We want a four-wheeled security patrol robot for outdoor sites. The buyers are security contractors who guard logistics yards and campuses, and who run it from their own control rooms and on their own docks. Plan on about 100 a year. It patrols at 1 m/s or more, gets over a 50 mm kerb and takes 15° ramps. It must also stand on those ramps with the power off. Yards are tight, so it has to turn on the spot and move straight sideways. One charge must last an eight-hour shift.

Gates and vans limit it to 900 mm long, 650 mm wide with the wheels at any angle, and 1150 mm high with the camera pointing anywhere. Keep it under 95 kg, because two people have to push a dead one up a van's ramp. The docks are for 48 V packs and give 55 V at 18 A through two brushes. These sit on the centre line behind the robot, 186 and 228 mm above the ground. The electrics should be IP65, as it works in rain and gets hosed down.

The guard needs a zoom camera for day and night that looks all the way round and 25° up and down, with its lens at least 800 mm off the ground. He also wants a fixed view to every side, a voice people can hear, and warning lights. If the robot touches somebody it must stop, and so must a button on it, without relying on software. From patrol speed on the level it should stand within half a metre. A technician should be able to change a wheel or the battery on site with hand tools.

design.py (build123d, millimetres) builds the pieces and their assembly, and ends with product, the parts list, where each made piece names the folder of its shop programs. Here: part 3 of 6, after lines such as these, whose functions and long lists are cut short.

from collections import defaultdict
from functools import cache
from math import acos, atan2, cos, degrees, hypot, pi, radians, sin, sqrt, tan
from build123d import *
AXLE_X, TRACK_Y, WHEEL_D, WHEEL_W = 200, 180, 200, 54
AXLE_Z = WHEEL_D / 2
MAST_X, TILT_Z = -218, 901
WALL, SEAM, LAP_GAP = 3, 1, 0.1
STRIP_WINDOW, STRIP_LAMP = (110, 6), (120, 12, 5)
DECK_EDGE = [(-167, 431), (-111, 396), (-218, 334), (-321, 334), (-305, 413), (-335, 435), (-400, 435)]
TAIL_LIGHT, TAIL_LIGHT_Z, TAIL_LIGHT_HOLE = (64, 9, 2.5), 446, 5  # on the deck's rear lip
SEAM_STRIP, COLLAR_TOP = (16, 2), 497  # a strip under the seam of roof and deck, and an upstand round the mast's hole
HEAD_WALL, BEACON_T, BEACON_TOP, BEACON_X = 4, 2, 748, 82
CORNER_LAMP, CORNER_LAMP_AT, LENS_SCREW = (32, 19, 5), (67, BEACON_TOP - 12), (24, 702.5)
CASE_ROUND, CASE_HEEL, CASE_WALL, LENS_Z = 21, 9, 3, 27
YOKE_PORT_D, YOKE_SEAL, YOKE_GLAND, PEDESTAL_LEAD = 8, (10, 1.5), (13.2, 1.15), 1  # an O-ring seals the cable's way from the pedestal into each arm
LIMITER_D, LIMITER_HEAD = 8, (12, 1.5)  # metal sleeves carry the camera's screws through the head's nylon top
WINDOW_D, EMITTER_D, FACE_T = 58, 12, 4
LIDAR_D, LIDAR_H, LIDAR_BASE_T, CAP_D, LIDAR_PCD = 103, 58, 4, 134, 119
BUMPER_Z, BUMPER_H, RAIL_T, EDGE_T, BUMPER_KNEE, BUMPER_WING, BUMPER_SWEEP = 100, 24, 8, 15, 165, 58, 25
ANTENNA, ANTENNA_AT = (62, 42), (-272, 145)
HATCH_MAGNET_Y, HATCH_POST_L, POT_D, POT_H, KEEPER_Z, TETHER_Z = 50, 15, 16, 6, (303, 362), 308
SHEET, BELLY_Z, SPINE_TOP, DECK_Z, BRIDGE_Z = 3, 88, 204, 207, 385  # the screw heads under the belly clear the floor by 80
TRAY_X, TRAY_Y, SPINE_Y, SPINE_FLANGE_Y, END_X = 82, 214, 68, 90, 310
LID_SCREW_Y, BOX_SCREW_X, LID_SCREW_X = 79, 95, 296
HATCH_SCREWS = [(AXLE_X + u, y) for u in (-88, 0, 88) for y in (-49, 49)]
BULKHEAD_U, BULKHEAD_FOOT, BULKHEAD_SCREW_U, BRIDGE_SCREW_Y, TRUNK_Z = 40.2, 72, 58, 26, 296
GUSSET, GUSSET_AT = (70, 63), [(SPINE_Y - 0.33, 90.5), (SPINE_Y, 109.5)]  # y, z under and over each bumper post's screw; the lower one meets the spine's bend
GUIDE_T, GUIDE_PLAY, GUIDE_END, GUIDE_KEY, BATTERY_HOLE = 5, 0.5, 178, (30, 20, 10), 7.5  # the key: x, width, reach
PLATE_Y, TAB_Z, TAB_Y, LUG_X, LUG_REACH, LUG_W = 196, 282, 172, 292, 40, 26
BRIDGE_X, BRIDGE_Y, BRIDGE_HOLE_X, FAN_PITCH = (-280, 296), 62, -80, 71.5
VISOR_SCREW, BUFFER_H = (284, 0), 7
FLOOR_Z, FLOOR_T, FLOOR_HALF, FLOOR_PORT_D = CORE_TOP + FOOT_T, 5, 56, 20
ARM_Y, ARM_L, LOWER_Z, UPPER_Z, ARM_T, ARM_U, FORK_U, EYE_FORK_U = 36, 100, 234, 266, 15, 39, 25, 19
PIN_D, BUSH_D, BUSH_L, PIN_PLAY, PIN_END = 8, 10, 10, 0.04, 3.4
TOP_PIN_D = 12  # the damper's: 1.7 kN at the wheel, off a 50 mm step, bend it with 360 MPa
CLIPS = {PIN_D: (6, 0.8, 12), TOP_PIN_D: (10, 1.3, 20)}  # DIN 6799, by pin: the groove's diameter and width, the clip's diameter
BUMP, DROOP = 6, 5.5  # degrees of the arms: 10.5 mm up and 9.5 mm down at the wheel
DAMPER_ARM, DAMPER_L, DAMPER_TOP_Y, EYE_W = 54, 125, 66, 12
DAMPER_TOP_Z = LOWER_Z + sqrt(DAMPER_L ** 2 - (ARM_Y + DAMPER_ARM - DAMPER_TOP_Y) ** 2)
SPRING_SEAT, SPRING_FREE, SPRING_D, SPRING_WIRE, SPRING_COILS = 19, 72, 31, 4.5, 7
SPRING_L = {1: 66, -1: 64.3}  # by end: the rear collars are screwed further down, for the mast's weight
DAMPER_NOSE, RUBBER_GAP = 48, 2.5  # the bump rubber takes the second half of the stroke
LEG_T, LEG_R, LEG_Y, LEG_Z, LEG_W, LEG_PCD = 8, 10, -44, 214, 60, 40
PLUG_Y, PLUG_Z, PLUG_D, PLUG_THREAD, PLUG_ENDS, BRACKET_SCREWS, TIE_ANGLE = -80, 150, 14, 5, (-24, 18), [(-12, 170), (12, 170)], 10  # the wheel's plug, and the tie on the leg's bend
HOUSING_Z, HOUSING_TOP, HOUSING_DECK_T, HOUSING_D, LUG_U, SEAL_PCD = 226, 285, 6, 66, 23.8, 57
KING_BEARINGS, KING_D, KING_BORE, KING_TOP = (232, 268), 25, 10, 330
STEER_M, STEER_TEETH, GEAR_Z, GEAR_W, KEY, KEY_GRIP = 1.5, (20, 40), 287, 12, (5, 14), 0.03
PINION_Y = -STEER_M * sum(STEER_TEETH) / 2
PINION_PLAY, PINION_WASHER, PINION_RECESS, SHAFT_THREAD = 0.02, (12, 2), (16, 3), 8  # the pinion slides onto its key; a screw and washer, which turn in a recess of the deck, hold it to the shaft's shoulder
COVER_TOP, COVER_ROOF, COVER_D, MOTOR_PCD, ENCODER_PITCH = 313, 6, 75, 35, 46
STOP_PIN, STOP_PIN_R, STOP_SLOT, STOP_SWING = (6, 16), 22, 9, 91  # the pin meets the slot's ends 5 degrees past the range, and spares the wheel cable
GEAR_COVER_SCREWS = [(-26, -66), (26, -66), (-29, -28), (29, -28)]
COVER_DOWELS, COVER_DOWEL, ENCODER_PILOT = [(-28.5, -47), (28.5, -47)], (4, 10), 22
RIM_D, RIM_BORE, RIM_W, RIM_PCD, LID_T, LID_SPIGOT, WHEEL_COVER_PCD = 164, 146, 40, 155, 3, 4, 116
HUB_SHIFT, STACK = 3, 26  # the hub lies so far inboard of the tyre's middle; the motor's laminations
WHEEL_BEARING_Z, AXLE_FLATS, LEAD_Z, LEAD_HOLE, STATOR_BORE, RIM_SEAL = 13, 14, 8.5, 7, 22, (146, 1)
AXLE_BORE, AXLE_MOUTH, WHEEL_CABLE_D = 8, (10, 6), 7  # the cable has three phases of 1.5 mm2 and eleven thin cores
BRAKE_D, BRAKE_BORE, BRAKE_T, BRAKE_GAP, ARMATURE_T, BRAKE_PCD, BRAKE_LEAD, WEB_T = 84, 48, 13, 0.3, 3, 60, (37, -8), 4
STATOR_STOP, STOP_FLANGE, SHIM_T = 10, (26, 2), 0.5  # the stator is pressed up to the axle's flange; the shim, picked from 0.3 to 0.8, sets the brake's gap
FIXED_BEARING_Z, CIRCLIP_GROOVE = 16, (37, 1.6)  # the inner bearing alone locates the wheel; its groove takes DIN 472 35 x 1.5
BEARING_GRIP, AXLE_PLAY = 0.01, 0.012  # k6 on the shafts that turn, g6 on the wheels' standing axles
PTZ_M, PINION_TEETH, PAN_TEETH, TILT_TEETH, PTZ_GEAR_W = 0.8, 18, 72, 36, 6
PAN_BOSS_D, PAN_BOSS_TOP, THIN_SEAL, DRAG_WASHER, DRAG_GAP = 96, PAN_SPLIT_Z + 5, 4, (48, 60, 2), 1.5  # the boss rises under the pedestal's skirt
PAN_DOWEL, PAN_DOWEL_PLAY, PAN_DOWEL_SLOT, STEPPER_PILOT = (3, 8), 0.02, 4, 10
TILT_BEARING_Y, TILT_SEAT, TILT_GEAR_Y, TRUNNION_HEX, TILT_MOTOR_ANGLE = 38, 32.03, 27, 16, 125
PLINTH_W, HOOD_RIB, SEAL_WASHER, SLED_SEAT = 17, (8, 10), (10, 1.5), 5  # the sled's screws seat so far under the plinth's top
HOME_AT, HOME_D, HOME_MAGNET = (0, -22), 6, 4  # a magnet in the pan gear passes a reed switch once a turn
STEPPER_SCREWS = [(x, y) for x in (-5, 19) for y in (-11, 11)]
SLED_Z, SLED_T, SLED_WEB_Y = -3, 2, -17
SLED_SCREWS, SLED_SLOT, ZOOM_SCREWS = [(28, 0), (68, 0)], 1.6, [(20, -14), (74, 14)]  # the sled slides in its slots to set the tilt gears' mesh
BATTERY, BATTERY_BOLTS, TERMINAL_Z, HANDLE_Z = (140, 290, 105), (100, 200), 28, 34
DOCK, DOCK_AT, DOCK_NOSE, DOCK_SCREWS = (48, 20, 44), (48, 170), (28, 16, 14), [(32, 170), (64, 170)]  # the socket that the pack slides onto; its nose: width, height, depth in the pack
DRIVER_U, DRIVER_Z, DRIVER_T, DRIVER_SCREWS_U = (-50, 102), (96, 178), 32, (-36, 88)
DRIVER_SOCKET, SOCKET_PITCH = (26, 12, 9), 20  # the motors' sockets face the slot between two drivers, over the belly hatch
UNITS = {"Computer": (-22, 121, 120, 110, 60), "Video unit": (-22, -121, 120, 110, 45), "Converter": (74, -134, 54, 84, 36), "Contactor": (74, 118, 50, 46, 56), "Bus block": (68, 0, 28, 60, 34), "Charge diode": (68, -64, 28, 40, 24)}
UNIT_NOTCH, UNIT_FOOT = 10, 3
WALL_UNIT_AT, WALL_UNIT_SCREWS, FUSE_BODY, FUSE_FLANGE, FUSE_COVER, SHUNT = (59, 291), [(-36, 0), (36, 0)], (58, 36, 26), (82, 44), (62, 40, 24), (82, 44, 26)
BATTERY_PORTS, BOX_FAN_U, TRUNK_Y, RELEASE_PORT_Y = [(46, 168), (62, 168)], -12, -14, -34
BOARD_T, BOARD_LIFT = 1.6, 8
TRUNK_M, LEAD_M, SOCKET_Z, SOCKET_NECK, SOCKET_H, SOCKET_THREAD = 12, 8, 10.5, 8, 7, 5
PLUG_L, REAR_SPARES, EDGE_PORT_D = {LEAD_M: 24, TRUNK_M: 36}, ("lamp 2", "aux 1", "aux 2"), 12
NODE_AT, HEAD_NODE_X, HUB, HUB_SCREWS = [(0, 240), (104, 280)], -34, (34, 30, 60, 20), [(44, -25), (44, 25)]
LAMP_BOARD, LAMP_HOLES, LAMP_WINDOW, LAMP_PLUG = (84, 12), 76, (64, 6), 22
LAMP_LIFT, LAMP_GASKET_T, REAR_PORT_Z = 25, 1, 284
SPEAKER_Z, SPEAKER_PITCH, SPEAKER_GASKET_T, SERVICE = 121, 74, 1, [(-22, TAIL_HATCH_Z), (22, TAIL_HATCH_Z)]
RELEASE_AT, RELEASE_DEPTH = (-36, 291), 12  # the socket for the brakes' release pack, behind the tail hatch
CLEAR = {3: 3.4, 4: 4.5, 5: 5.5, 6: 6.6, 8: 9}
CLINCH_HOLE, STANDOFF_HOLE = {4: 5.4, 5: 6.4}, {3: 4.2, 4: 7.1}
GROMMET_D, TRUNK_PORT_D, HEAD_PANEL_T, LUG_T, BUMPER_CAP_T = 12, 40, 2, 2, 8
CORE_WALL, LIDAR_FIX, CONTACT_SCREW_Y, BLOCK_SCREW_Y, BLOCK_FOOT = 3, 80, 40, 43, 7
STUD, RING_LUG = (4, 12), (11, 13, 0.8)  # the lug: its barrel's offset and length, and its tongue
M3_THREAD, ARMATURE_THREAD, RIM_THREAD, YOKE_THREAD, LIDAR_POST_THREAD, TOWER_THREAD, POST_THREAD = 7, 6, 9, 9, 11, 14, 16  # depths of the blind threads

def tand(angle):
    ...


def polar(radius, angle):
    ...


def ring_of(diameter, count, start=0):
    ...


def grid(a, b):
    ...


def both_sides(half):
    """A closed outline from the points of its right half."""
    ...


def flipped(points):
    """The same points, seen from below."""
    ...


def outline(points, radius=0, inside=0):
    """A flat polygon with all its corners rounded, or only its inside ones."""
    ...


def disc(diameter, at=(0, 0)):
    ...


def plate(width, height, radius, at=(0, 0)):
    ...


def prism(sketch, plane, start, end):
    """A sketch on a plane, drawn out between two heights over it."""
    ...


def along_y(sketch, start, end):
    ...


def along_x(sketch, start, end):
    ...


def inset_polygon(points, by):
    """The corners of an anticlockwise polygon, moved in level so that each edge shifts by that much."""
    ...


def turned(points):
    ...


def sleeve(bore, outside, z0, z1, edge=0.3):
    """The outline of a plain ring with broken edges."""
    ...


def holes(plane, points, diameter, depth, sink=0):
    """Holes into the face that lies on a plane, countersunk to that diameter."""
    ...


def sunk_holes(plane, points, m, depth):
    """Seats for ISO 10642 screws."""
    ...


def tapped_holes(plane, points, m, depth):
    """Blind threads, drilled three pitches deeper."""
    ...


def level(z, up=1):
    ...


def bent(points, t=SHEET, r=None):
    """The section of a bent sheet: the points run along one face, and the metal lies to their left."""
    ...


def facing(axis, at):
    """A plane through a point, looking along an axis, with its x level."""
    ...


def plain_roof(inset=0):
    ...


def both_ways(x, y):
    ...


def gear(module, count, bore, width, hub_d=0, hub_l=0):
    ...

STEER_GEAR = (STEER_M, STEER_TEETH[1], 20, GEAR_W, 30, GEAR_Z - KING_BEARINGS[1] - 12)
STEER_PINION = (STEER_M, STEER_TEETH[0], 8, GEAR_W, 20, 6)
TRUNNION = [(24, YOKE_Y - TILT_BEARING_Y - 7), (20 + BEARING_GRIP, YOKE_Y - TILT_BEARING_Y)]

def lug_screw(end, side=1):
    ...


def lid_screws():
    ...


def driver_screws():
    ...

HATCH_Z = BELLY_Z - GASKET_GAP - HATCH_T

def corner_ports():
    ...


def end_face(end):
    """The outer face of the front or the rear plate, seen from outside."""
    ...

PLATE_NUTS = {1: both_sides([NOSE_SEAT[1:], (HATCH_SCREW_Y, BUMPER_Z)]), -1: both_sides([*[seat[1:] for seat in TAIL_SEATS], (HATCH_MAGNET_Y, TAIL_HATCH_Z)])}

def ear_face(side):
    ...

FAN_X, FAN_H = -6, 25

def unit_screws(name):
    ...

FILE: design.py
LONG_SPACER, SHORT_SPACER = (sleeve(d + 0.2, d + 4, 0, half - EYE_W / 2 - 0.2) for d, half in ((TOP_PIN_D, BULKHEAD_U), (PIN_D, EYE_FORK_U)))


def make_long_spacer():
    with BuildPart() as spacer:
        add(turned(LONG_SPACER))
    return spacer.part


def make_short_spacer():
    with BuildPart() as spacer:
        add(turned(SHORT_SPACER))
    return spacer.part


def fitted_spring(end):
    with BuildPart() as spring:
        with BuildSketch():
            Circle(SPRING_D / 2)
            Circle(SPRING_D / 2 - SPRING_WIRE, mode=Mode.SUBTRACT)
        extrude(amount=SPRING_L[end])
    return spring.part


def make_spring():
    return fitted_spring(1)


def make_rear_spring():
    return fitted_spring(-1)


def stroke(angle):
    """How far the damper closes when the arms rise by an angle."""
    y, z = polar(DAMPER_ARM, angle)
    return DAMPER_L - hypot(ARM_Y + y - DAMPER_TOP_Y, LOWER_Z + z - DAMPER_TOP_Z)


# ================================================================ Steering head, about the kingpin
OUTER_PIVOT = ARM_Y + ARM_L - TRACK_Y


def housing_body():
    with BuildSketch() as body:
        Circle(HOUSING_D / 2)
        add(plate(2 * LUG_U, -OUTER_PIVOT + 9, 5, (0, (OUTER_PIVOT - 9) / 2)))
        fillet([v for v in body.vertices() if -HOUSING_D / 2 < v.Y < -10], 11)
    return body.sketch


def gear_case():
    x, y = GEAR_COVER_SCREWS[1]
    with BuildSketch() as case:
        add(outline([(-x - 6, y - 6), (x + 6, y - 6), (COVER_D / 2, 0), (-COVER_D / 2, 0)]))
        fillet(case.vertices().group_by(Axis.Y)[0], 6)
        Circle(COVER_D / 2)
    return case.sketch

def make_steering_housing():
    with BuildPart() as housing:
        add([prism(housing_body(), Plane.XY, HOUSING_Z, HOUSING_TOP), prism(gear_case(), Plane.XY, HOUSING_TOP - HOUSING_DECK_T, HOUSING_TOP)])
        foot = level(HOUSING_Z, -1)
        add(holes(foot, [(0, 0)], 47, KING_BEARINGS[1] + 12 - HOUSING_Z, 48) + holes(foot, [(0, 0)], 41, 70), mode=Mode.SUBTRACT)  # J7; the seal ring holds the outer rings against the shoulder
        add(tapped_holes(foot, ring_of(SEAL_PCD, 4, 45), 3, M3_THREAD), mode=Mode.SUBTRACT)
        add(holes(level(HOUSING_TOP), GEAR_COVER_SCREWS, 4, HOUSING_DECK_T) + holes(level(HOUSING_TOP), COVER_DOWELS, COVER_DOWEL[0] - 0.02, HOUSING_DECK_T), mode=Mode.SUBTRACT)
        add(holes(level(HOUSING_TOP), [(0, PINION_Y)], *PINION_RECESS), mode=Mode.SUBTRACT)
        add(holes(Plane.YZ.offset(LUG_U), [(OUTER_PIVOT, LOWER_Z), (OUTER_PIVOT, UPPER_Z)], PIN_D, 2 * LUG_U), mode=Mode.SUBTRACT)
    return housing.part


def gear_room():
    with BuildSketch() as room:
        Circle(COVER_D / 2 - 4)
        add(disc(46, (0, PINION_Y)))
    return room.sketch


def stop_room():
    """The cover's upper room: round the locknut and the pinion's hub, with the arc in which the stop pin swings."""
    with BuildSketch() as room:
        Circle(STOP_PIN_R - 3)
        add(disc(46, (0, PINION_Y)))
        with BuildLine(mode=Mode.PRIVATE):
            swing = CenterArc((0, 0), STOP_PIN_R, 90 - STOP_SWING, 2 * STOP_SWING)
        SlotArc(swing, STOP_SLOT)
    return room.sketch


def motor_screws():
    return [(x, PINION_Y + y) for x, y in ring_of(MOTOR_PCD, 4, 45)]


def make_gear_cover():
    ceiling = COVER_TOP - COVER_ROOF
    with BuildPart() as cover:
        add(prism(gear_case(), Plane.XY, HOUSING_TOP, COVER_TOP))
        add([prism(gear_room(), Plane.XY, HOUSING_TOP, NUT_Z + 1), prism(stop_room(), Plane.XY, NUT_Z + 1, ceiling)], mode=Mode.SUBTRACT)
        top = level(COVER_TOP)
        for points, d, depth in (([(0, 0)], ENCODER_PILOT, COVER_ROOF), ([(0, PINION_Y)], 25, COVER_ROOF), (both_sides([(ENCODER_PITCH / 2, 0)]), 3, COVER_ROOF), (GEAR_COVER_SCREWS, CLEAR[4], 40)):
            add(holes(top, points, d, depth), mode=Mode.SUBTRACT)
        add(sunk_holes(level(ceiling, -1), [(x, -y) for x, y in motor_screws()], 4, COVER_ROOF), mode=Mode.SUBTRACT)
        add(holes(level(HOUSING_TOP, -1), flipped(COVER_DOWELS), COVER_DOWEL[0] + 0.02, COVER_DOWEL[1] - 3), mode=Mode.SUBTRACT)
    return cover.part


SEAL_RING = [(21, HOUSING_Z - 3, 0.5), (HOUSING_D / 2, HOUSING_Z - 3, 0.3), (HOUSING_D / 2, HOUSING_Z, 0.3), (23.47, HOUSING_Z), (23.47, KING_BEARINGS[0], 0.5), (21, KING_BEARINGS[0], 0.3)]
OUTER_SPACER, INNER_SPACER = (sleeve(bore, outside, KING_BEARINGS[0] + 12, KING_BEARINGS[1]) for bore, outside in ((42, 46.9), (25.1, 30)))
GEAR_SEAT_Z, NUT_Z = KING_BEARINGS[1] + 11.5, GEAR_Z + GEAR_W
KINGPIN = [(15, LEG_Z), (26, LEG_Z, 0.5), (26, LEG_Z + 8, 0.5), (15, LEG_Z + 8), (15, KING_BEARINGS[0], 1), ((KING_D + BEARING_GRIP) / 2, KING_BEARINGS[0]), ((KING_D + BEARING_GRIP) / 2, GEAR_SEAT_Z, 0.5),
           (10, GEAR_SEAT_Z), (10, NUT_Z + 7, 0.8), (7.5, NUT_Z + 7), (7.5, KING_TOP, 0.5), (KING_BORE / 2, KING_TOP, 0.5), (KING_BORE / 2, LEG_Z + 12)]
KEY_Z, KEY_FLOOR = GEAR_SEAT_Z + 1.5 + KEY[1] / 2, 7


def make_seal_ring():
    with BuildPart() as ring:
        add(turned(SEAL_RING))
        add(sunk_holes(level(HOUSING_Z - 3, -1), ring_of(SEAL_PCD, 4, 45), 3, 3), mode=Mode.SUBTRACT)
    return ring.part


def make_outer_spacer():
    with BuildPart() as spacer:
        add(turned(OUTER_SPACER))
    return spacer.part


def make_inner_spacer():
    with BuildPart() as spacer:
        add(turned(INNER_SPACER))
    return spacer.part


def key_outline(tight=0):
    return plate(KEY[0] - tight, KEY[1], KEY[0] / 2 - 0.03, (0, KEY_Z))


def make_kingpin():
    with BuildPart() as kingpin:
        add(turned(KINGPIN))
        add(along_x(key_outline(KEY_GRIP), KEY_FLOOR, 11), mode=Mode.SUBTRACT)  # DIN 6885 keyway, P9
        add(holes(level(LEG_Z + 8), ring_of(LEG_PCD, 4, 45), 6, 8), mode=Mode.SUBTRACT)
    return kingpin.part


def keyed_gear(sizes, key, reach):
    with BuildPart() as wheel:
        add(gear(*sizes))
        add(prism(plate(reach, key, 0, (reach / 2, 0)), Plane.XY, -20, 20), mode=Mode.SUBTRACT)
    return wheel.part


GEAR_KEYWAY, PINION_KEYWAY = (KEY[0], 12.3), (3, 5.4)


def make_steering_gear():
    with BuildPart() as wheel:
        add(keyed_gear(STEER_GEAR, *GEAR_KEYWAY))
        add(holes(level(GEAR_W), [(0, STOP_PIN_R)], STOP_PIN[0] - 0.02, GEAR_W), mode=Mode.SUBTRACT)
    return wheel.part


def make_steering_pinion():
    return keyed_gear(STEER_PINION, *PINION_KEYWAY)


def axle_flats(diameter, across):
    with BuildSketch() as section:
        Circle(diameter / 2)
        Rectangle(across, 30, mode=Mode.INTERSECT)
    return section.sketch


def make_leg():
    half, foot = LEG_W / 2, 22
    with BuildPart() as leg:
        add(along_x(bent([(half, LEG_Z), (LEG_Y, LEG_Z), (LEG_Y, AXLE_Z - foot)], LEG_T, LEG_R), -half, half))
        add(along_y(outline(both_sides([(foot, AXLE_Z), (half, 170), (half, 220)])) + disc(2 * foot, (0, AXLE_Z)), -50, 50), mode=Mode.INTERSECT)
        add(prism(disc(LEG_W) + plate(LEG_W, 60, 0, (0, -30)), Plane.XY, 70, 220), mode=Mode.INTERSECT)
        add([prism(disc(20), Plane.XY, 200, 220), prism(plate(9, 50, 0, (0, -25)), Plane.XY, 184, 220)], mode=Mode.SUBTRACT)  # the wheel cable's way
        add(along_y(axle_flats(16.3, AXLE_FLATS + 0.2).translate((0, AXLE_Z)), -50, -30), mode=Mode.SUBTRACT)
        add(sunk_holes(level(LEG_Z - LEG_T, -1), ring_of(LEG_PCD, 4, 45), 6, LEG_T) + holes(leg_back(), BRACKET_SCREWS, 4, LEG_T), mode=Mode.SUBTRACT)
    return leg.part


def leg_back():
    return facing((0, -1, 0), (0, LEG_Y, 0))


def make_plug_bracket():
    """It holds the socket of the wheel's plug, and with it the cable, clear of tyre and road."""
    with BuildPart() as bracket:
        add(along_x(bent([(PLUG_Y - 12, PLUG_Z), (LEG_Y, PLUG_Z), (LEG_Y, PLUG_Z + 28)], LUG_T), -18, 18))
        add(holes(level(PLUG_Z + LUG_T), [(0, PLUG_Y)], PLUG_D + 0.4, LUG_T) + holes(leg_back().offset(LUG_T), BRACKET_SCREWS, CLEAR[4], LUG_T), mode=Mode.SUBTRACT)
    return bracket.part


# ================================================================ Wheel, about the hub's middle with +Z outward
LID_Z0, LID_Z1, LID_FACE = RIM_W / 2, RIM_W / 2 + LID_T, RIM_W / 2 - LID_SPIGOT
LEG_FACE, AXLE_END = LEG_Y + LEG_T + HUB_SHIFT, LEG_Y + HUB_SHIFT - 11
BRAKE_Z = LID_FACE - ARMATURE_T - BRAKE_GAP - BRAKE_T
WEB_Z = BRAKE_Z - SHIM_T  # the face of the stator's web that carries the brake
FIXED_SEAT_Z = FIXED_BEARING_Z + LID_Z1 - WHEEL_BEARING_Z
JOURNAL_R, COLLAR_R = (17 - AXLE_PLAY) / 2, STATOR_BORE / 2 + 0.015  # the collar is knurled under the stator
AXLE = [(0, LID_Z1), (JOURNAL_R, LID_Z1, 0.5), (JOURNAL_R, STATOR_STOP + STOP_FLANGE[1]), (STOP_FLANGE[0] / 2, STATOR_STOP + STOP_FLANGE[1], 0.3), (STOP_FLANGE[0] / 2, STATOR_STOP, 0.3), (COLLAR_R, STATOR_STOP),
        (COLLAR_R, WEB_Z - WEB_T), (COLLAR_R - 0.2, WEB_Z - WEB_T - 1), (COLLAR_R - 0.2, -FIXED_BEARING_Z, 0.3), (JOURNAL_R, -FIXED_BEARING_Z), (JOURNAL_R, LEG_FACE + 1),
        (8, LEG_FACE + 0.5), (8, AXLE_END, 1), (AXLE_MOUTH[0] / 2, AXLE_END, 0.5), (AXLE_MOUTH[0] / 2, AXLE_END + AXLE_MOUTH[1]), (AXLE_BORE / 2, AXLE_END + AXLE_MOUTH[1]), (AXLE_BORE / 2, -4), (0, -1.6)]
AXLE_SPACER = sleeve(17.05, 22, LEG_FACE, -FIXED_SEAT_Z, 0.5)
SEAL_CHAMFER = 1.4 * RIM_SEAL[1]  # with the lid it makes a three-cornered groove, which squeezes the O-ring by 18 %
RIM = [(RIM_BORE / 2, -RIM_W / 2, SEAL_CHAMFER), (RIM_D / 2, -RIM_W / 2, 0.5), (RIM_D / 2, RIM_W / 2, 0.5), (RIM_BORE / 2, RIM_W / 2, SEAL_CHAMFER)]
LID_SEAT = 34.98 / 2  # N7, as the outer ring turns
LID_INSIDE = [(LID_SEAT, WHEEL_BEARING_Z, 0.5), (22, WHEEL_BEARING_Z, 0.5), (22, LID_FACE), (RIM_BORE / 2 - 0.02, LID_FACE, 0.5), (RIM_BORE / 2 - 0.02, LID_Z0), (RIM_D / 2 - 0.2, LID_Z0, 0.3), (RIM_D / 2 - 0.2, LID_Z1, 0.5)]
OUTER_LID = [*LID_INSIDE, (36, LID_Z1), (30, LID_Z1 + 3.5), (0, LID_Z1 + 3.5), (0, LID_Z1 + 1), (14, LID_Z1 + 1), (14, LID_Z1), (LID_SEAT, LID_Z1)]
INNER_LID = [*LID_INSIDE, (30, LID_Z1), (22, LID_Z1 + 8), (16, LID_Z1 + 8, 0.5), (16, FIXED_SEAT_Z), (LID_SEAT, FIXED_SEAT_Z)]
WHEEL_COVER, COVER_T = [(0, 34), (19, 34), (21, 29), (51, 29), (54, 25), (62, 25), (68, 28), (RIM_D / 2 - 0.5, 28)], 2
BRAKE_SCREWS = ring_of(BRAKE_PCD, 3, 90)


def make_axle():
    with BuildPart() as axle:
        add(turned(AXLE))
        with BuildPart(mode=Mode.SUBTRACT):
            add(prism(plate(30, 30, 0), Plane.XY, -55, LEG_FACE + 0.5))
            add(prism(plate(AXLE_FLATS, 30, 0), Plane.XY, -55, 0), mode=Mode.SUBTRACT)
        add(holes(Plane.YZ.offset(12), [(0, -LEAD_Z)], LEAD_HOLE, 12), mode=Mode.SUBTRACT)  # the cores lie still in it, in a glass-fibre sleeve in place of their jacket
    return axle.part


def make_axle_spacer():
    with BuildPart() as spacer:
        add(turned(AXLE_SPACER))
    return spacer.part


def make_brake_shim():
    with BuildPart() as shim:
        with BuildSketch(level(WEB_Z)):
            Circle(BRAKE_PCD / 2 + 4.5)
            Circle(BRAKE_BORE / 2, mode=Mode.SUBTRACT)
            with Locations(*BRAKE_SCREWS):
                Circle(CLEAR[3] / 2, mode=Mode.SUBTRACT)
        extrude(amount=SHIM_T)
    return shim.part


def make_rim():
    with BuildPart() as rim:
        add(turned(RIM))
        for side in (1, -1):
            add(tapped_holes(level(side * RIM_W / 2, side), ring_of(RIM_PCD, 6), 4, RIM_THREAD), mode=Mode.SUBTRACT)
    return rim.part


def make_outer_lid():
    with BuildPart() as lid:
        add(turned(OUTER_LID))
        add(holes(level(LID_Z1), ring_of(RIM_PCD, 6), CLEAR[4], LID_T) + holes(level(LID_Z1), ring_of(WHEEL_COVER_PCD, 4, 45), 3, LID_T + LID_SPIGOT), mode=Mode.SUBTRACT)
        add(tapped_holes(level(LID_FACE, -1), flipped(BRAKE_SCREWS), 3, ARMATURE_THREAD), mode=Mode.SUBTRACT)
    return lid.part


def make_inner_lid():
    with BuildPart() as lid:
        add(turned(INNER_LID))
        add(rod(CIRCLIP_GROOVE[0], FIXED_BEARING_Z - CIRCLIP_GROOVE[1], FIXED_BEARING_Z), mode=Mode.SUBTRACT)
        add(holes(level(LID_Z1), ring_of(RIM_PCD, 6), CLEAR[4], LID_T), mode=Mode.SUBTRACT)
    return lid.part


def wheel_cover_form(inset=0):
    corners = [Vector(p) for p in [(-10, 0), (140, 0), (140, WHEEL_COVER[-1][1]), *reversed(WHEEL_COVER[1:-1]), (-10, WHEEL_COVER[0][1])]]
    return turned([(max(p.X, 0), p.Y) for p in inset_polygon(corners, inset)])


def make_wheel_cover():
    with BuildPart() as cover:
        add(wheel_cover_form())
        add(prism(disc(2 * WHEEL_COVER[-1][0]), Plane.XY, 10, 40), mode=Mode.INTERSECT)
        add(wheel_cover_form(COVER_T), mode=Mode.SUBTRACT)
        add(holes(level(LID_Z1 + COVER_T), ring_of(WHEEL_COVER_PCD, 4, 45), CLEAR[3], COVER_T), mode=Mode.SUBTRACT)
    return cover.part


# ================================================================ Bought parts, to their catalogue sizes
def solid(*shapes, less=()):
    with BuildPart() as part:
        add(list(shapes))
        if less:
            add(list(less), mode=Mode.SUBTRACT)
    return part.part


def rod(diameter, z0, z1, at=(0, 0)):
    return prism(disc(diameter, at), Plane.XY, z0, z1)


def block(length, width, z0, z1, at=(0, 0), radius=2):
    return prism(plate(length, width, radius, at), Plane.XY, z0, z1)


def hexagon(across, z0, z1):
    with BuildSketch() as section:
        RegularPolygon(across / 2, 6, major_radius=False)
    return prism(section.sketch, Plane.XY, z0, z1)


@cache
def make_screw(standard, d, length):
    r = d / 2
    head = {"ISO4762": [({3: 2.75, 4: 3.5, 5: 4.25, 6: 5, 8: 6.5}.get(d), 0), ({3: 2.75, 4: 3.5, 5: 4.25, 6: 5, 8: 6.5}.get(d), d, d / 12)], "ISO7380": [(0.95 * d, 0), (0.95 * d, 0.1 * d), (0.72 * d, 0.38 * d), (0.38 * d, 0.55 * d)],
            "TAPPING": [(0.95 * d, 0), (0.95 * d, 0.48 * d), (0.62 * d, 0.83 * d)], "ISO10642": [(1.12 * d, 0)], "WOOD": [(0.95 * d, 0)], "ISO4026": []}[standard]
    neck = (r, r - head[0][0]) if standard in ("ISO10642", "WOOD") else (r, 0)
    top = head[-1][1] if head else 0
    tip = [(0, -length), (0.1 * d, -length), (r, 0.8 * d - length)] if standard in ("TAPPING", "WOOD") else [(0, -length), (r, -length, 0.12 * d)]
    return solid(turned([*tip, neck, *head, (0, top)]), less=[hexagon((0.8 if standard == "ISO4762" else 0.6 if head else 0.5) * d, top - 0.4 * d, top)])


@cache
def nut(d, across, height):
    return solid(hexagon(across, 0, height), less=[rod(d, 0, height)])


@cache
def make_hex_spacer(m, length):
    """Its stud points down from z = 0."""
    return solid(hexagon({3: 5.5, 4: 7, 5: 8}[m], 0, length), rod(m, -SPACER_STUD[m], 0), less=[rod(m, length - spacer_thread(length), length)])


SPACER_STUD = {3: 5, 4: 6, 5: 8}


def spacer_thread(length):
    return min(length - 1.5, 10)


@cache
def make_bearing(name, inner):
    bore, outside, width = BEARINGS[name]
    race = round(bore + 0.32 * (outside - bore), 1)
    return solid(turned(sleeve(bore, race, 0, width) if inner else sleeve(race + 0.5, outside, 0, width)))


BEARINGS = {"6003": (17, 35, 10), "6005": (25, 47, 12), "6804": (20, 32, 7), "6805": (25, 37, 7)}


def lip_seal(bore, outside, width=7):
    return solid(turned([(bore / 2, 0), (outside / 2, 0, 0.5), (outside / 2, width, 0.5), (outside / 2 - 1.5, width), (outside / 2 - 1.5, 2), (bore / 2 + 1.5, 2), (bore / 2 + 1.5, 0.7 * width), (bore / 2, 0.7 * width)]))


def make_locknut():
    return solid(turned([(10, 0), (13, 0), (16, 1.5), (16, 6), (10, 6)]), less=[Rot(0, 0, 90 * k) * block(4, 4, 0, 6, (16, 0), 0) for k in range(4)])


def make_bush():
    return solid(turned([(PIN_D / 2, 1), (7.5, 1), (7.5, 0), (BUSH_D / 2, 0), (BUSH_D / 2, 1 - BUSH_L, 0.3), (PIN_D / 2, 1 - BUSH_L)]))


def e_clip(pin):
    root, width, outside = CLIPS[pin]
    t, jaw = width - 0.1, [(0, 0.43 * root), (-root / 2, 0.43 * root), (-outside / 2 - 1, outside / 3)]
    return solid(rod(outside, 0, t), less=[rod(root, 0, t), prism(outline([*jaw, *reversed(flipped(jaw))]), Plane.XY, 0, t)])


def make_pin_clip():
    return e_clip(PIN_D)


def make_damper_clip():
    return e_clip(TOP_PIN_D)


def make_hub_circlip():
    d, t = CIRCLIP_GROOVE[0], CIRCLIP_GROOVE[1] - 0.1
    return solid(rod(d, 0, t), less=[rod(d - 6, 0, t), block(d / 2, 7, 0, t, (d / 2, 0), 0)])


def make_compression_limiter():
    (head_d, head_t), bore = LIMITER_HEAD, CLEAR[4] / 2
    return solid(turned([(bore, 0), (head_d / 2, 0), (head_d / 2, head_t), (LIMITER_D / 2, head_t), (LIMITER_D / 2, HEAD_WALL, 0.3), (bore, HEAD_WALL)]))


def make_sealing_washer():
    d, t = SEAL_WASHER
    return solid(rod(d, 0, t), less=[rod(3.1, 0, t)])


def make_clinch_nut(m):
    return solid(rod({4: 7.9, 5: 8.7}[m], 0, 2), rod(CLINCH_HOLE[m], -0.9, 0), less=[rod(m, -1, 2)])


def make_standoff(m, length):
    return solid(rod(STANDOFF_HOLE[m], 0, length), less=[rod(m, 0, length)])


def dowel(d, length):
    return solid(turned([(0, 0), (d / 2, 0, d / 10), (d / 2, length, d / 10), (0, length)]))


def make_stop_pin():
    return dowel(*STOP_PIN)


def make_cover_dowel():
    return dowel(*COVER_DOWEL)


def make_pan_dowel():
    return dowel(*PAN_DOWEL)


def make_clinch_stud():
    return solid(turned([(0, 0), (STUD[0] / 2, 0), (STUD[0] / 2, STUD[1], 0.45), (0, STUD[1])]))


def make_ring_lug():
    reach, length, t = RING_LUG
    return solid(rod(8.5, 0, t), block(reach, 5, 0, t, (reach / 2, 0), 0), rod(5.6, 0, length, (reach, 0)), less=[rod(4.3, 0, t)])


def make_pot_magnet():
    return solid(turned([(0, 0), (POT_D / 2, 0, 0.5), (POT_D / 2, POT_H), (0, POT_H)]), rod(5, -SPACER_STUD[5], 0))


def o_ring(bore, cord):
    with BuildPart() as seal:
        Torus((bore + cord) / 2, cord / 2)
    return seal.part


def make_rim_seal():
    return o_ring(*RIM_SEAL)


def make_yoke_seal():
    return o_ring(*YOKE_SEAL)


def make_roof_buffer():
    return solid(turned([(0, 0), (8, 0), (7.5, BUFFER_H, 1), (0, BUFFER_H)]), rod(4, -6, 0))


def make_home_magnet():
    return solid(rod(HOME_MAGNET, 0, PTZ_GEAR_W))


def make_home_switch():
    return solid(rod(HOME_D, 0, 8), rod(HOME_D + 2, -8, 0))


def push_in_bush(bore, hole, length):
    return solid(turned([(bore / 2, 1), (hole / 2 + 1, 1), (hole / 2 + 1, 0), (hole / 2, 0), (hole / 2, -length, 0.4), (bore / 2, -length)]))


def make_axle_grommet():
    return push_in_bush(WHEEL_CABLE_D, *AXLE_MOUTH)


def make_rail_bush():
    return push_in_bush(LEAD_M, GROMMET_D, RAIL_T - 1)


def make_wheel_plug():
    """Socket and plug, mated; the plug passes the axle's nut and the leg's hole."""
    (foot, top), r = PLUG_ENDS, PLUG_D / 2
    return solid(turned([(0, foot), (4.5, foot), (6.5, foot + 6), (6.5, -PLUG_THREAD - 1), (r, -PLUG_THREAD), (r, LUG_T), (r + 2, LUG_T), (r + 2, 5), (6.5, 5), (6.5, top - 6), (4.5, top), (0, top)]))


def make_cable_tie():
    """Drawn tight round the leg's bend, whose axis is its x; it keeps the wheel cable up in the slot."""
    low, high = LEG_R - 0.26, LEG_R + LEG_T
    return solid(block(LEG_W + 2, 4.5, low - 1, high + 1, radius=0), block(5, 7, low + 2, high - 1, (LEG_W / 2 + 3.5, 0), 0), less=[block(LEG_W, 4.5, low, high, radius=0)])


def make_seam_strip():
    (width, thickness), x = SEAM_STRIP, DECK_EDGE[0][0]
    with BuildPart() as strip:
        add(plain_roof(WALL))
        add(block(width, 600, DECK_EDGE[0][1] + 8, 520, (x, 0), 0), mode=Mode.INTERSECT)
        add(plain_roof(WALL + thickness), mode=Mode.SUBTRACT)
    return strip.part


def make_strip_lamp():
    return solid(block(*STRIP_LAMP[:2], 0, STRIP_LAMP[2]))


def make_corner_lamp():
    return solid(block(*CORNER_LAMP[:2], -CORNER_LAMP[2], 0))


def make_nose_lamp():
    """Clear resin covers it between its two screws."""
    length, width = LAMP_BOARD
    return solid(block(length, width, 0, BOARD_T), block(LAMP_WINDOW[0] + 4, width, 0, STRIP_LAMP[2]), less=holes(level(BOARD_T), both_sides([(LAMP_HOLES / 2, 0)]), CLEAR[3], BOARD_T))


def make_tail_light():
    length, width, height = TAIL_LIGHT
    with BuildPart() as light:
        add(block(length, width, 0, height, radius=width / 2))
        fillet(light.edges().group_by(Axis.Z)[-1], 1.5)
    return light.part


def make_grommet(hole=GROMMET_D):
    # Its inner lip, which springs out behind the sheet and grips the cable, is left off
    r = hole / 2
    return solid(turned([(r - 2.4, 3), (r - 1, 3), (r + 1.5, 1), (r + 1.5, 0), (r, 0), (r, -5), (r - 2.4, -5)]))


def make_large_grommet():
    return make_grommet(FLOOR_PORT_D)


def make_trunk_grommet():
    return make_grommet(TRUNK_PORT_D)


def make_key():
    return solid(along_x(key_outline(), KEY_FLOOR, KEY_FLOOR + KEY[0]))


def damper_eye(z, d):
    return along_x(disc(d + 7, (0, z)), -EYE_W / 2, EYE_W / 2)


PISTON_Z = 72


def make_damper_rod():
    return solid(damper_eye(0, PIN_D), rod(8, 5, PISTON_Z), rod(32, SPRING_SEAT - 3, SPRING_SEAT), rod(13.9, PISTON_Z, PISTON_Z + 6), less=[along_x(disc(PIN_D), -10, 10)])


def make_bump_rubber():
    top = DAMPER_NOSE - RUBBER_GAP
    return solid(turned([(4, SPRING_SEAT), (9.5, SPRING_SEAT), (9.5, top - 8), (7.5, top), (4, top)]))


def make_damper_body():
    eye = damper_eye(DAMPER_L, TOP_PIN_D) & rod(18.6, 0, 2 * DAMPER_L)  # turned with the body, so that spring and collar pass over it
    return solid(rod(20, DAMPER_NOSE, DAMPER_L - 14), rod(11.5, DAMPER_L - 15, DAMPER_L - 5), eye,
                 less=[rod(8.06, 40, PISTON_Z), rod(14, PISTON_Z + stroke(-DROOP), PISTON_Z + 6 + stroke(BUMP)), along_x(disc(TOP_PIN_D, (0, DAMPER_L)), -10, 10)])


def make_tyre():
    with BuildPart() as tyre:
        with BuildSketch(Plane.XZ) as section:
            add(plate((WHEEL_D - RIM_D) / 2, WHEEL_W, 0, ((WHEEL_D + RIM_D) / 4, 0)))
            fillet(section.vertices().group_by(Axis.X)[-1], 10)
            chamfer(section.vertices().group_by(Axis.X)[0], 2)
            with Locations((WHEEL_D / 2, 8), (WHEEL_D / 2, -8)):
                Circle(1.5, mode=Mode.SUBTRACT)
        revolve(axis=Axis.Z)
    return tyre.part


def make_wheel_stator():
    """A 27-tooth lamination stack with its coils, on a carrier."""
    half, back, ring = STACK / 2, WEB_Z - WEB_T, BRAKE_D / 2 + 1
    coils = [Rot(0, 0, 360 * k / 27) * block(16, 9.4, -half - 2, half + 2, (53.5, 0), 0) for k in range(27)]
    carrier = turned([(STATOR_BORE / 2, back), (ring, back), (ring, -half), (47, -half), (47, half), (ring, half), (ring, WEB_Z), (18, WEB_Z), (18, STATOR_STOP), (STATOR_BORE / 2, STATOR_STOP, 0.5)])
    return solid(carrier, turned(sleeve(122, 130, -half, half)), *coils, less=holes(level(WEB_Z), BRAKE_SCREWS, CLEAR[3], WEB_T) + holes(level(WEB_Z), [BRAKE_LEAD], 6, WEB_T))


def make_magnet_ring():
    """Thirty magnets in a steel ring."""
    return solid(turned(sleeve(139, RIM_BORE - 0.05, -STACK / 2 - 1, STACK / 2 + 1)), *[Rot(0, 0, 12 * k) * block(4, 12, -STACK / 2, STACK / 2, (67.7, 0), 0) for k in range(30)])


def make_brake_magnet():
    """Its magnet draws the armature on; its coil cancels the magnet, and lets the wheel go."""
    return solid(turned(sleeve(BRAKE_BORE, BRAKE_D, BRAKE_Z, BRAKE_Z + BRAKE_T)), less=holes(level(BRAKE_Z, -1), flipped(BRAKE_SCREWS), 3, M3_THREAD))


def make_brake_armature():
    # The diaphragm spring between its ring and its screws is left off
    return solid(turned(sleeve(BRAKE_BORE, BRAKE_D, LID_FACE - ARMATURE_T, LID_FACE)), less=sunk_holes(level(LID_FACE - ARMATURE_T, -1), flipped(BRAKE_SCREWS), 3, ARMATURE_T))


def make_encoder_disc():
    return solid(turned(sleeve(44.05, 62, LID_FACE - 3, LID_FACE)))


def make_encoder_head():
    return solid(block(14, 22, 4 - LID_FACE, WEB_Z - WEB_T, (30, 0)))


def make_gearmotor_case():
    """Its face on z = 0, the motor above."""
    body = turned([(0, -2), (12.48, -2, 0.3), (12.48, 0), (21, 0, 0.5), (21, 40), (28.5, 40, 1), (28.5, 92, 3), (18, 92), (18, 98, 1), (0, 98)])
    return solid(body, less=[rod(12.06, -2, 20), *holes(level(0, -1), ring_of(MOTOR_PCD, 4, 45), 4, 8)])


PINION_DROP = COVER_TOP - NUT_Z - STEER_PINION[5]
SHAFT_END = GEAR_Z - COVER_TOP + 0.5  # the gearhead's shaft ends inside the pinion, so that the washer clamps


def make_gearmotor_shaft():
    """Its end has a DIN 6885 key 3 x 3 and a DIN 332 centre hole M3."""
    return solid(rod(12, -PINION_DROP, 19.9), rod(STEER_PINION[2] - PINION_PLAY, SHAFT_END, 0), block(3, 3, GEAR_Z - COVER_TOP + 1, -PINION_DROP - 2, (3.7, 0), 0),
                 less=holes(level(SHAFT_END, -1), [(0, 0)], 3, SHAFT_THREAD))


def make_pinion_washer():
    d, t = PINION_WASHER
    return solid(rod(d, 0, t), less=[rod(3.2, 0, t)])


ENCODER_H, ENCODER_SCREW = 10, facing((0, 1, 0), (0, 11.5, 13.5))


def make_steering_encoder():
    return solid(rod(36, 0, ENCODER_H), rod(ENCODER_PILOT - 0.03, -2, 0), block(ENCODER_PITCH + 8, 8, 0, 2, radius=3), less=[rod(19.1, -2, ENCODER_H), *holes(level(2), both_sides([(ENCODER_PITCH / 2, 0)]), CLEAR[3], 2)])


def make_encoder_hub():
    return solid(rod(19, 0.5, ENCODER_H + 0.5), rod(22, ENCODER_H + 0.5, 16.5), less=[rod(15.04, 0, 17), *holes(ENCODER_SCREW, [(0, 0)], 3, 6)])


def make_stepper_case():
    return solid(block(34, 32, -22, 0, (7, 0)), rod(STEPPER_PILOT - 0.04, 0, 2), along_x(plate(28, 28, 4, (0, -14)), 23, 54), less=[rod(6.04, -15, 2), *holes(Plane.XY, STEPPER_SCREWS, 3, 6)])


def make_stepper_shaft():
    return solid(rod(5.98, -14.9, 16), less=[block(2, 8, 4, 16, (3.5, 0), 0)])


def make_slip_ring():
    return solid(rod(12.5, 0, 26), rod(14.1, 0, 3), rod(22, -2, 0), less=[rod(5.06, 16, 26)])


def make_slip_ring_rotor():
    return solid(rod(5, 16.1, 29), rod(13.8, 29, 36))


def make_zoom_block():
    return solid(block(68, 48, SLED_Z + SLED_T, 52, (46, 0)), along_x(disc(46, (0, LENS_Z)), 79, 89), less=[rod(3, SLED_Z + SLED_T, SLED_Z + SLED_T + 6, point) for point in [*ZOOM_SCREWS, *SLED_SCREWS]])


def make_camera_window():
    return solid(turned([(0, 0), (WINDOW_D / 2 - 0.05, 0), (WINDOW_D / 2 - 0.05, FACE_T + 1.5), (WINDOW_D / 2 - 4, FACE_T + 1.5), (WINDOW_D / 2 - 6, FACE_T - 1), (12, FACE_T + 0.5), (0, FACE_T + 1)]))


def make_emitter():
    return solid(turned([(0, -2), (EMITTER_D / 2 - 0.05, -2), (EMITTER_D / 2 - 0.05, FACE_T + 1, 1), (0, FACE_T + 1)]))


def camera_module(barrel, proud):
    """The barrel passes the head's wall, whose outer face is z = 0."""
    return solid(block(30, 30, -HEAD_WALL - 14, -HEAD_WALL), turned([(0, -HEAD_WALL), (barrel / 2, -HEAD_WALL), (barrel / 2, proud), (barrel / 2 - 2, proud), (barrel / 2 - 3, proud - 1.5), (barrel / 6, proud), (0, proud)]))


def make_front_camera():
    return camera_module(17, -1)


def make_side_camera():
    return camera_module(26, 4)


def make_microphone():
    return solid(rod(10, -7, 1), less=[rod(5, 0, 1)])


def make_camera_hub():
    return solid(block(HUB[1], HUB[2], 0, HUB[3], (HUB[0], 0)), less=holes(level(HUB[3]), HUB_SCREWS, CLEAR[3], HUB[3]))


def make_lidar():
    return solid(turned([(0, 0), (LIDAR_D / 2, 0), (LIDAR_D / 2, 4), (LIDAR_D / 2 - 1, 5), (LIDAR_D / 2 - 1, LIDAR_H - 9), (LIDAR_D / 2, LIDAR_H - 8), (LIDAR_D / 2, LIDAR_H, 0.5), (0, LIDAR_H)]), less=holes(level(0, -1), ring_of(LIDAR_FIX, 3), 4, 8))


def make_sonar():
    return solid(rod(21.9, -30, -1), less=[rod(17, -1.5, 0)])


def make_antenna():
    with BuildPart() as antenna:
        add(block(*ANTENNA, 0, 5, radius=5.5))
        chamfer(antenna.edges().group_by(Axis.Z)[-1], 1.5)
    return antenna.part


def panel_part(head, depth):
    """A part for a 22 mm panel hole: its head over z = 0, its thread and body below."""
    return solid(turned([(0, -depth), (10, -depth), (10, -14), (11, -14), (11, 0), *head]))


def make_stop_button():
    return panel_part([(15, 0), (15, 5), (22, 5), (22, 12, 2), (0, 12)], 42)


def make_power_button():
    return panel_part([(19, 0), (19, 3, 1.5), (13, 3), (13, 1.5), (11, 1.5), (11, 3.5, 1), (0, 3.5)], 28)


def make_main_switch():
    return panel_part([(14, 0), (14, 6, 1), (7, 6), (7, 16, 1), (0, 16)], 24)


def make_charge_socket():
    return panel_part([(14, 0), (14, 10, 1), (0, 10)], 24)  # with its cap on


def make_release_socket():
    r = PLUG_D / 2
    return solid(turned([(0, -RELEASE_DEPTH), (r - 1, -RELEASE_DEPTH), (r - 1, -8), (r, -8), (r, 0), (r + 2, 0), (r + 2, 10, 1), (0, 10)]))


def round_socket(m):
    """IEC 61076-2: its neck lies below z = 0, and its threaded mouth above."""
    r = m / 2
    return solid(turned([(0, -SOCKET_NECK), (r - 0.05, -SOCKET_NECK, 0.5), (r - 0.05, 0), (r + 1.5, 0), (r + 1.5, SOCKET_H, 0.4), (r, SOCKET_H), (r, 1), (0, 1)]))


def round_plug(m, grip):
    """Its thread lies below z = 0."""
    return solid(turned([(0, -SOCKET_THREAD), (m / 2, -SOCKET_THREAD, 0.5), (m / 2, 0), (m / 2 + 1, 0), *grip]))


def moulded_plug(m):
    return round_plug(m, [(m / 2 + 1, 0.6 * PLUG_L[m]), (m / 3, PLUG_L[m]), (0, PLUG_L[m])])

def make_lead_socket():
    return round_socket(LEAD_M)


def make_edge_socket():
    return round_socket(LEAD_M)


def make_trunk_socket():
    return round_socket(TRUNK_M)


def make_lead_plug():
    return moulded_plug(LEAD_M)


def make_edge_plug():
    return moulded_plug(LEAD_M)


def make_trunk_plug():
    return moulded_plug(TRUNK_M)


def make_socket_cap():
    return round_plug(LEAD_M, [(LEAD_M / 2 + 1, 4, 0.5), (0, 4)])


def make_speaker():
    return solid(turned([(0, 0), (30, 0), (32, 30), (29, 30), (12, 14), (0, 20)]), block(SPEAKER_PITCH + 10, 14, 0, 3, radius=4), less=holes(level(3), both_sides([(SPEAKER_PITCH / 2, 0)]), CLEAR[3], 3))


def make_fan():
    blades = [Rot(0, 0, 360 * k / 7) * Pos(26, 0, 13) * Rot(45, 0, 0) * block(24, 16, -0.6, 0.6, radius=0) for k in range(7)]
    frame = solid(block(80, 80, 0, FAN_H, radius=4), less=[rod(77, 0, FAN_H), *holes(level(FAN_H), grid(FAN_PITCH, FAN_PITCH), CLEAR[4], FAN_H)])
    return solid(frame, rod(32, 0, 22), block(79, 4, 0, 3, radius=0), block(4, 79, 0, 3, radius=0), *blades)


def make_battery():
    length, width, height = BATTERY
    nose_w, nose_h, nose_l = DOCK_NOSE
    plug = along_y(plate(nose_w + 0.6, nose_h + 0.6, 5, (DOCK_AT[0], TERMINAL_Z)), width / 2 - nose_l, width / 2)
    handle = solid(block(110, 70, HANDLE_Z - 6, HANDLE_Z + 6, (0, -width / 2), 14), less=[block(94, 54, 0, height, (0, -width / 2), 6)])
    notch = block(GUIDE_KEY[1] + 4, 2 * GUIDE_KEY[2] + 4, 0, GUIDE_T + 3, (GUIDE_KEY[0], width / 2))
    return solid(block(length, width, 0, height, radius=4), handle, less=[notch, plug, *holes(level(0, -1), grid(*BATTERY_BOLTS), 6, 12)])


def make_battery_socket():
    """It stands on the tray behind the guide's stop; its nose floats by 1.5, and finds the pack's plug."""
    (nose_w, nose_h, nose_l), (x, y) = DOCK_NOSE, DOCK_AT
    with BuildPart() as socket:
        add([block(*DOCK[:2], 0, DOCK[2], DOCK_AT), along_y(plate(nose_w, nose_h, 5, (x, TERMINAL_Z)), BATTERY[1] / 2 - nose_l, y)])
        chamfer(socket.faces().sort_by(Axis.Y)[0].edges(), 2)
        add(holes(level(0, -1), flipped(DOCK_SCREWS), 5, 10), mode=Mode.SUBTRACT)
    return socket.part


def make_servo_driver():
    """Its mounting face on z = 0."""
    length, height = DRIVER_U[1] - DRIVER_U[0], DRIVER_Z[1] - DRIVER_Z[0]
    slots = [block(length - 30, 3, DRIVER_T - 4, DRIVER_T, (0, y), 0) for y in (-30, -20, 20, 30)]
    sockets = [block(*DRIVER_SOCKET[:2], DRIVER_T, DRIVER_T + DRIVER_SOCKET[2], (0, k * SOCKET_PITCH / 2)) for k in (1, -1)]
    return solid(block(length, height, 0, DRIVER_T), *sockets, less=[*slots, *holes(level(0, -1), [(u - sum(DRIVER_U) / 2, 0) for u in DRIVER_SCREWS_U], 4, 8)])


def unit_case(name, fins=0):
    x, y, length, width, height = UNITS[name]
    slots = [block(length, 3, height - 8, height, (0, (k - (fins - 1) / 2) * 7), 0) for k in range(fins)]
    feet = [(u - x, v - y) for u, v in unit_screws(name)]
    notches = [block(UNIT_NOTCH, UNIT_NOTCH, UNIT_FOOT, height, foot, 0) for foot in feet]
    return solid(block(length, width, 0, height), less=[*slots, *notches, *holes(level(UNIT_FOOT), feet, CLEAR[4], UNIT_FOOT)])


def make_network_switch():
    return solid(block(80, 56, 0, 22), less=[block(12, 10, 14, 22, (x, 18), 0) for x in (-30, -15, 0, 15, 30)])


def box_fan_screws():
    return [(BOX_FAN_U + x, y) for x, y in grid(FAN_PITCH, FAN_PITCH)]


def make_computer():
    return solid(unit_case("Computer", 9), less=holes(level(UNITS["Computer"][4]), box_fan_screws(), 4, 7))


def make_video_unit():
    return unit_case("Video unit")


def make_converter():
    return unit_case("Converter", 7)


def make_contactor():
    return unit_case("Contactor")


def make_bus_block():
    return unit_case("Bus block")


def make_fuse_holder():
    """Its sealed flange lies on z = 0, with the fuses' cover above and the terminals below."""
    return solid(block(*FUSE_BODY[:2], -FUSE_BODY[2], 0), block(*FUSE_FLANGE, 0, UNIT_FOOT, radius=5), block(*FUSE_COVER[:2], UNIT_FOOT, FUSE_COVER[2], radius=4), less=holes(level(UNIT_FOOT), WALL_UNIT_SCREWS, CLEAR[4], UNIT_FOOT))


def make_shunt_regulator():
    length, width, height = SHUNT
    slots = [block(3, width, -height, 8 - height, (x, 0), 0) for x in range(-32, 17, 8)]
    return solid(block(length, width, -height, 0), less=[*slots, *holes(Plane.XY, WALL_UNIT_SCREWS, 4, 8)])


def make_charge_diode():
    return unit_case("Charge diode")


def make_axle_seal():
    return lip_seal(22, 32, THIN_SEAL)


def make_kingpin_seal():
    return lip_seal(30, 42)


def make_pan_seal():
    return lip_seal(28, 37, THIN_SEAL)


def make_trunnion_seal():
    return lip_seal(TRUNNION[0][0], TILT_SEAT, THIN_SEAL)


def make_stud_nut():
    return nut(4, 7, 3.2)


def make_axle_nut():
    return nut(16, 24, 8)


def make_panel_nut():
    return nut(22, 27, 4)


def make_socket_nut():
    return nut(PLUG_D, 17, 3)


def make_lock_nut_m8():
    return solid(nut(8, 13, 6.8), turned(sleeve(8, 12.2, 6.3, 9.2)))


# ================================================================ Where each copy goes, what holds it, and in which order
PLACES, BODIES, JOINS, ORDER, CABLES = defaultdict(list), {"frame": []}, [], [], []
JOINTS, LOOPS, COUPLES, SPRINGS, STOPS, BENDS, DRIVES, TYRES = [], [], [], [], [], [], [], []
UP, DOWN, AHEAD, ASTERN = Vector(0, 0, 1), Vector(0, 0, -1), Vector(1, 0, 0), Vector(-1, 0, 0)
SCREW_KINDS = {"Cap screw": "ISO4762", "Button screw": "ISO7380", "Countersunk screw": "ISO10642", "Set screw": "ISO4026", "Tapping screw": "TAPPING", "Flat tapping screw": "WOOD"}
CORNERS = {"front left": (1, 1), "front right": (1, -1), "rear left": (-1, 1), "rear right": (-1, -1)}
ON_MAST, ON_TILT = Pos(MAST_X, 0, 0), Pos(MAST_X, 0, TILT_Z)


def xyz(vector):
    return [round(v, 3) for v in vector]


def spot(place, *point):
    return (place * Pos(*point)).position


def way(place, *direction):
    return spot(place, *direction) - place.position


def put(piece, place=Location(), body="frame"):
    """Places one more copy, and gives its name."""
    PLACES[piece].append(place.location if isinstance(place, Plane) else place)
    BODIES.setdefault(body, []).append(f"{piece}-{len(PLACES[piece])}")
    return BODIES[body][-1]


def step(steps, copies, direction=None, travel=0, **words):
    steps.append({"put": [copies] if isinstance(copies, str) else copies, **({"from": xyz(direction), "travel": travel} if travel else {}), **words})
    return copies


def fit(steps, piece, place, travel, body="frame", to=None, by="glue", sense=1):
    """Puts a copy on along its own Z, and joins it."""
    place = place.location if isinstance(place, Plane) else place
    copy = step(steps, put(piece, place, body), way(place, 0, 0, sense), travel)
    if to:
        JOINS.append([copy, to, by])
    return copy


def screws(steps, piece, place, points=((0, 0),), body="frame"):
    place = place.location if isinstance(place, Plane) else place
    return step(steps, [put(piece, place * Pos(*point), body) for point in points], way(place, 0, 0, 1), float(piece.split("x")[-1]) + 3)


def group(steps, name, inner, direction=None, travel=0, **words):
    steps.append({"group": name, "steps": inner})
    step(steps, "@" + name, direction, travel, **words)


def clinch(steps, piece, face, points, sheet):
    """Self-clinching nuts stand on a face; standoffs go in from behind it."""
    place = face.location if isinstance(face, Plane) else face
    copies = [put(piece, place * Pos(*point)) for point in points]
    step(steps, copies, way(place, 0, 0, -1 if "Standoff" in piece else 1), 12)
    JOINS.extend([copy, sheet, "press"] for copy in copies)


def nutted(piece, place, *nuts):
    """The steps that give a sheet its M5 clinch nuts; each row of nuts is a face and its points."""
    steps = []
    sheet = step(steps, put(piece, place))
    for face, points in nuts:
        clinch(steps, "Clinch nut M5", place * face.location, points, sheet)
    return sheet, steps


def back_of(face):
    """The other face of a sheet, with the same x."""
    return Plane(face.origin - face.z_dir * SHEET, face.x_dir, -face.z_dir)


def bearing(steps, size, place, direction, travel, inner, outer, by="press"):
    """Both rings go in together; inner and outer name a body and the copy that each ring sits on."""
    rings = [put(f"Bearing {size} {ring}", place, body) for ring, (body, _) in (("inner", inner), ("outer", outer))]
    step(steps, rings, direction, travel)
    JOINS.append([rings[1], outer[1], by])
    return rings[0]


RED, ORANGE, YELLOW, BLUE = "#c0281e rubber", "#e0731c rubber", "#e2c21a rubber", "#2b5d9c rubber"


def cable(d, points, body="frame", finish="black rubber"):
    """A cable along straight runs with round bends; a name among the points is the body that carries those after it."""
    corners = []
    for point in points:
        if isinstance(point, str):
            body = point
        else:
            corners.append((body, Vector(point)))
    runs = [b - a for (_, a), (_, b) in zip(corners, corners[1:])]
    through = [(*corners[0], runs[0])]
    for (body, point), a, b in zip(corners[1:], runs, runs[1:]):
        back = 3.3 * d * tand(a.get_angle(b) / 2)
        through += [(body, point - a.normalized() * back, a), (body, point + b.normalized() * back, b)] if back > 0.01 else [(body, point, a)]
    through.append((*corners[-1], runs[-1]))
    CABLES.append({"d": d, "finish": finish, "through": [[body, xyz(point), xyz(run.normalized())] for body, point, run in through]})


def hinge(name, on, at, axis, **words):
    JOINTS.append({"name": name, "type": "hinge", "on": on, "moves": name, "at": xyz(at), "axis": xyz(axis), **words})


def lay_out_frame():
    steps = []
    tray = step(steps, put("Battery tray"))
    fit(steps, "Battery guide", Location(), 130, to=tray, by="weld")  # stitch welds along its outer edges
    for end, piece, turn in ((1, "Front plate", Rot(0, 0, 0)), (-1, "Rear plate", Rot(0, 0, 180))):
        spine, inner = nutted("Spine", turn, (back_of(level(SPINE_TOP)), lid_screws()))
        clinch(inner, "Standoff M4x5", turn * level(BELLY_Z + SHEET, -1).location, HATCH_SCREWS, spine)
        group(steps, f"spine {end:+}", inner, AHEAD * end, 20)
        ears = [(back_of(ear_face(side)), [(0, 0)]) for side in (1, -1) if end < 0]
        sheet, inner = nutted(piece, Location(), (back_of(end_face(end)), [(y, -z) for y, z in PLATE_NUTS[end]]), (level(TAB_Z), [lug_screw(end, side) for side in (1, -1)]), *ears)
        group(steps, piece.lower(), inner, AHEAD * end, 50)
        JOINS.extend([[spine, tray, "weld"], [sheet, spine, "weld"]])  # MIG, closed all along the spine's ends
        for side in (1, -1):
            gussets = step(steps, [put("Bumper gusset", turn * Pos(END_X, side * y, z) * Rot(90 - 90 * side, 0, 0)) for y, z in GUSSET_AT], way(turn, -1, side, 0).normalized(), 20)
            JOINS.extend([gusset, other, "weld"] for gusset in gussets for other in (sheet, spine))
    group(ORDER, "frame", steps)
    fit(ORDER, "Battery socket", level(BELLY_Z + SHEET), 130)
    screws(ORDER, "Button screw M5x10", level(BELLY_Z, -1), flipped(DOCK_SCREWS))
    fit(ORDER, "Trunk grommet", end_face(-1).location * Pos(0, REAR_PORT_Z), 8, to=sheet, by="press")
    for k, turn in enumerate((Rot(0, 0, 0), Rot(0, 0, 180))):
        lid = step(ORDER, put("Spine lid", turn), path=[[0, 0, 10], xyz(way(turn, -40, 0, 0)), [0, 0, 220]])
        JOINS.append([lid, f"Spine-{k + 1}", "glue"])  # polyurethane sealant on the flanges, and a bead across both ends
        for side in (1, -1):  # the drivers go in and come out by the belly hatch
            wall = turn * facing((0, -side, 0), (AXLE_X + sum(DRIVER_U) / 2, side * (SPINE_Y - SHEET), sum(DRIVER_Z) / 2)).location
            step(ORDER, put("Servo driver", wall), path=[xyz(way(turn, -sum(DRIVER_U) / 2, -side * (DRIVER_T + DRIVER_SOCKET[2]), 0)), [0, 0, -100]])
            screws(ORDER, "Button screw M4x10", turn * facing((0, side, 0), (0, side * SPINE_Y, 0)).location, [(-side * x, z) for x, z in driver_screws()])
        for piece in ("Hatch gasket", "Belly hatch"):
            step(ORDER, put(piece, turn), DOWN, 10)
        screws(ORDER, "Button screw M4x6", turn * level(HATCH_Z, -1).location, HATCH_SCREWS)
        for port in corner_ports():
            fit(ORDER, "Grommet", turn * Pos(*port, DECK_Z), 8, to=lid, by="press")
        screws(ORDER, "Button screw M5x10", turn * Pos(0, 0, DECK_Z), both_ways(LID_SCREW_X, LID_SCREW_Y))
        lay_out_tower(k, turn * Pos(AXLE_X, 0, 0))
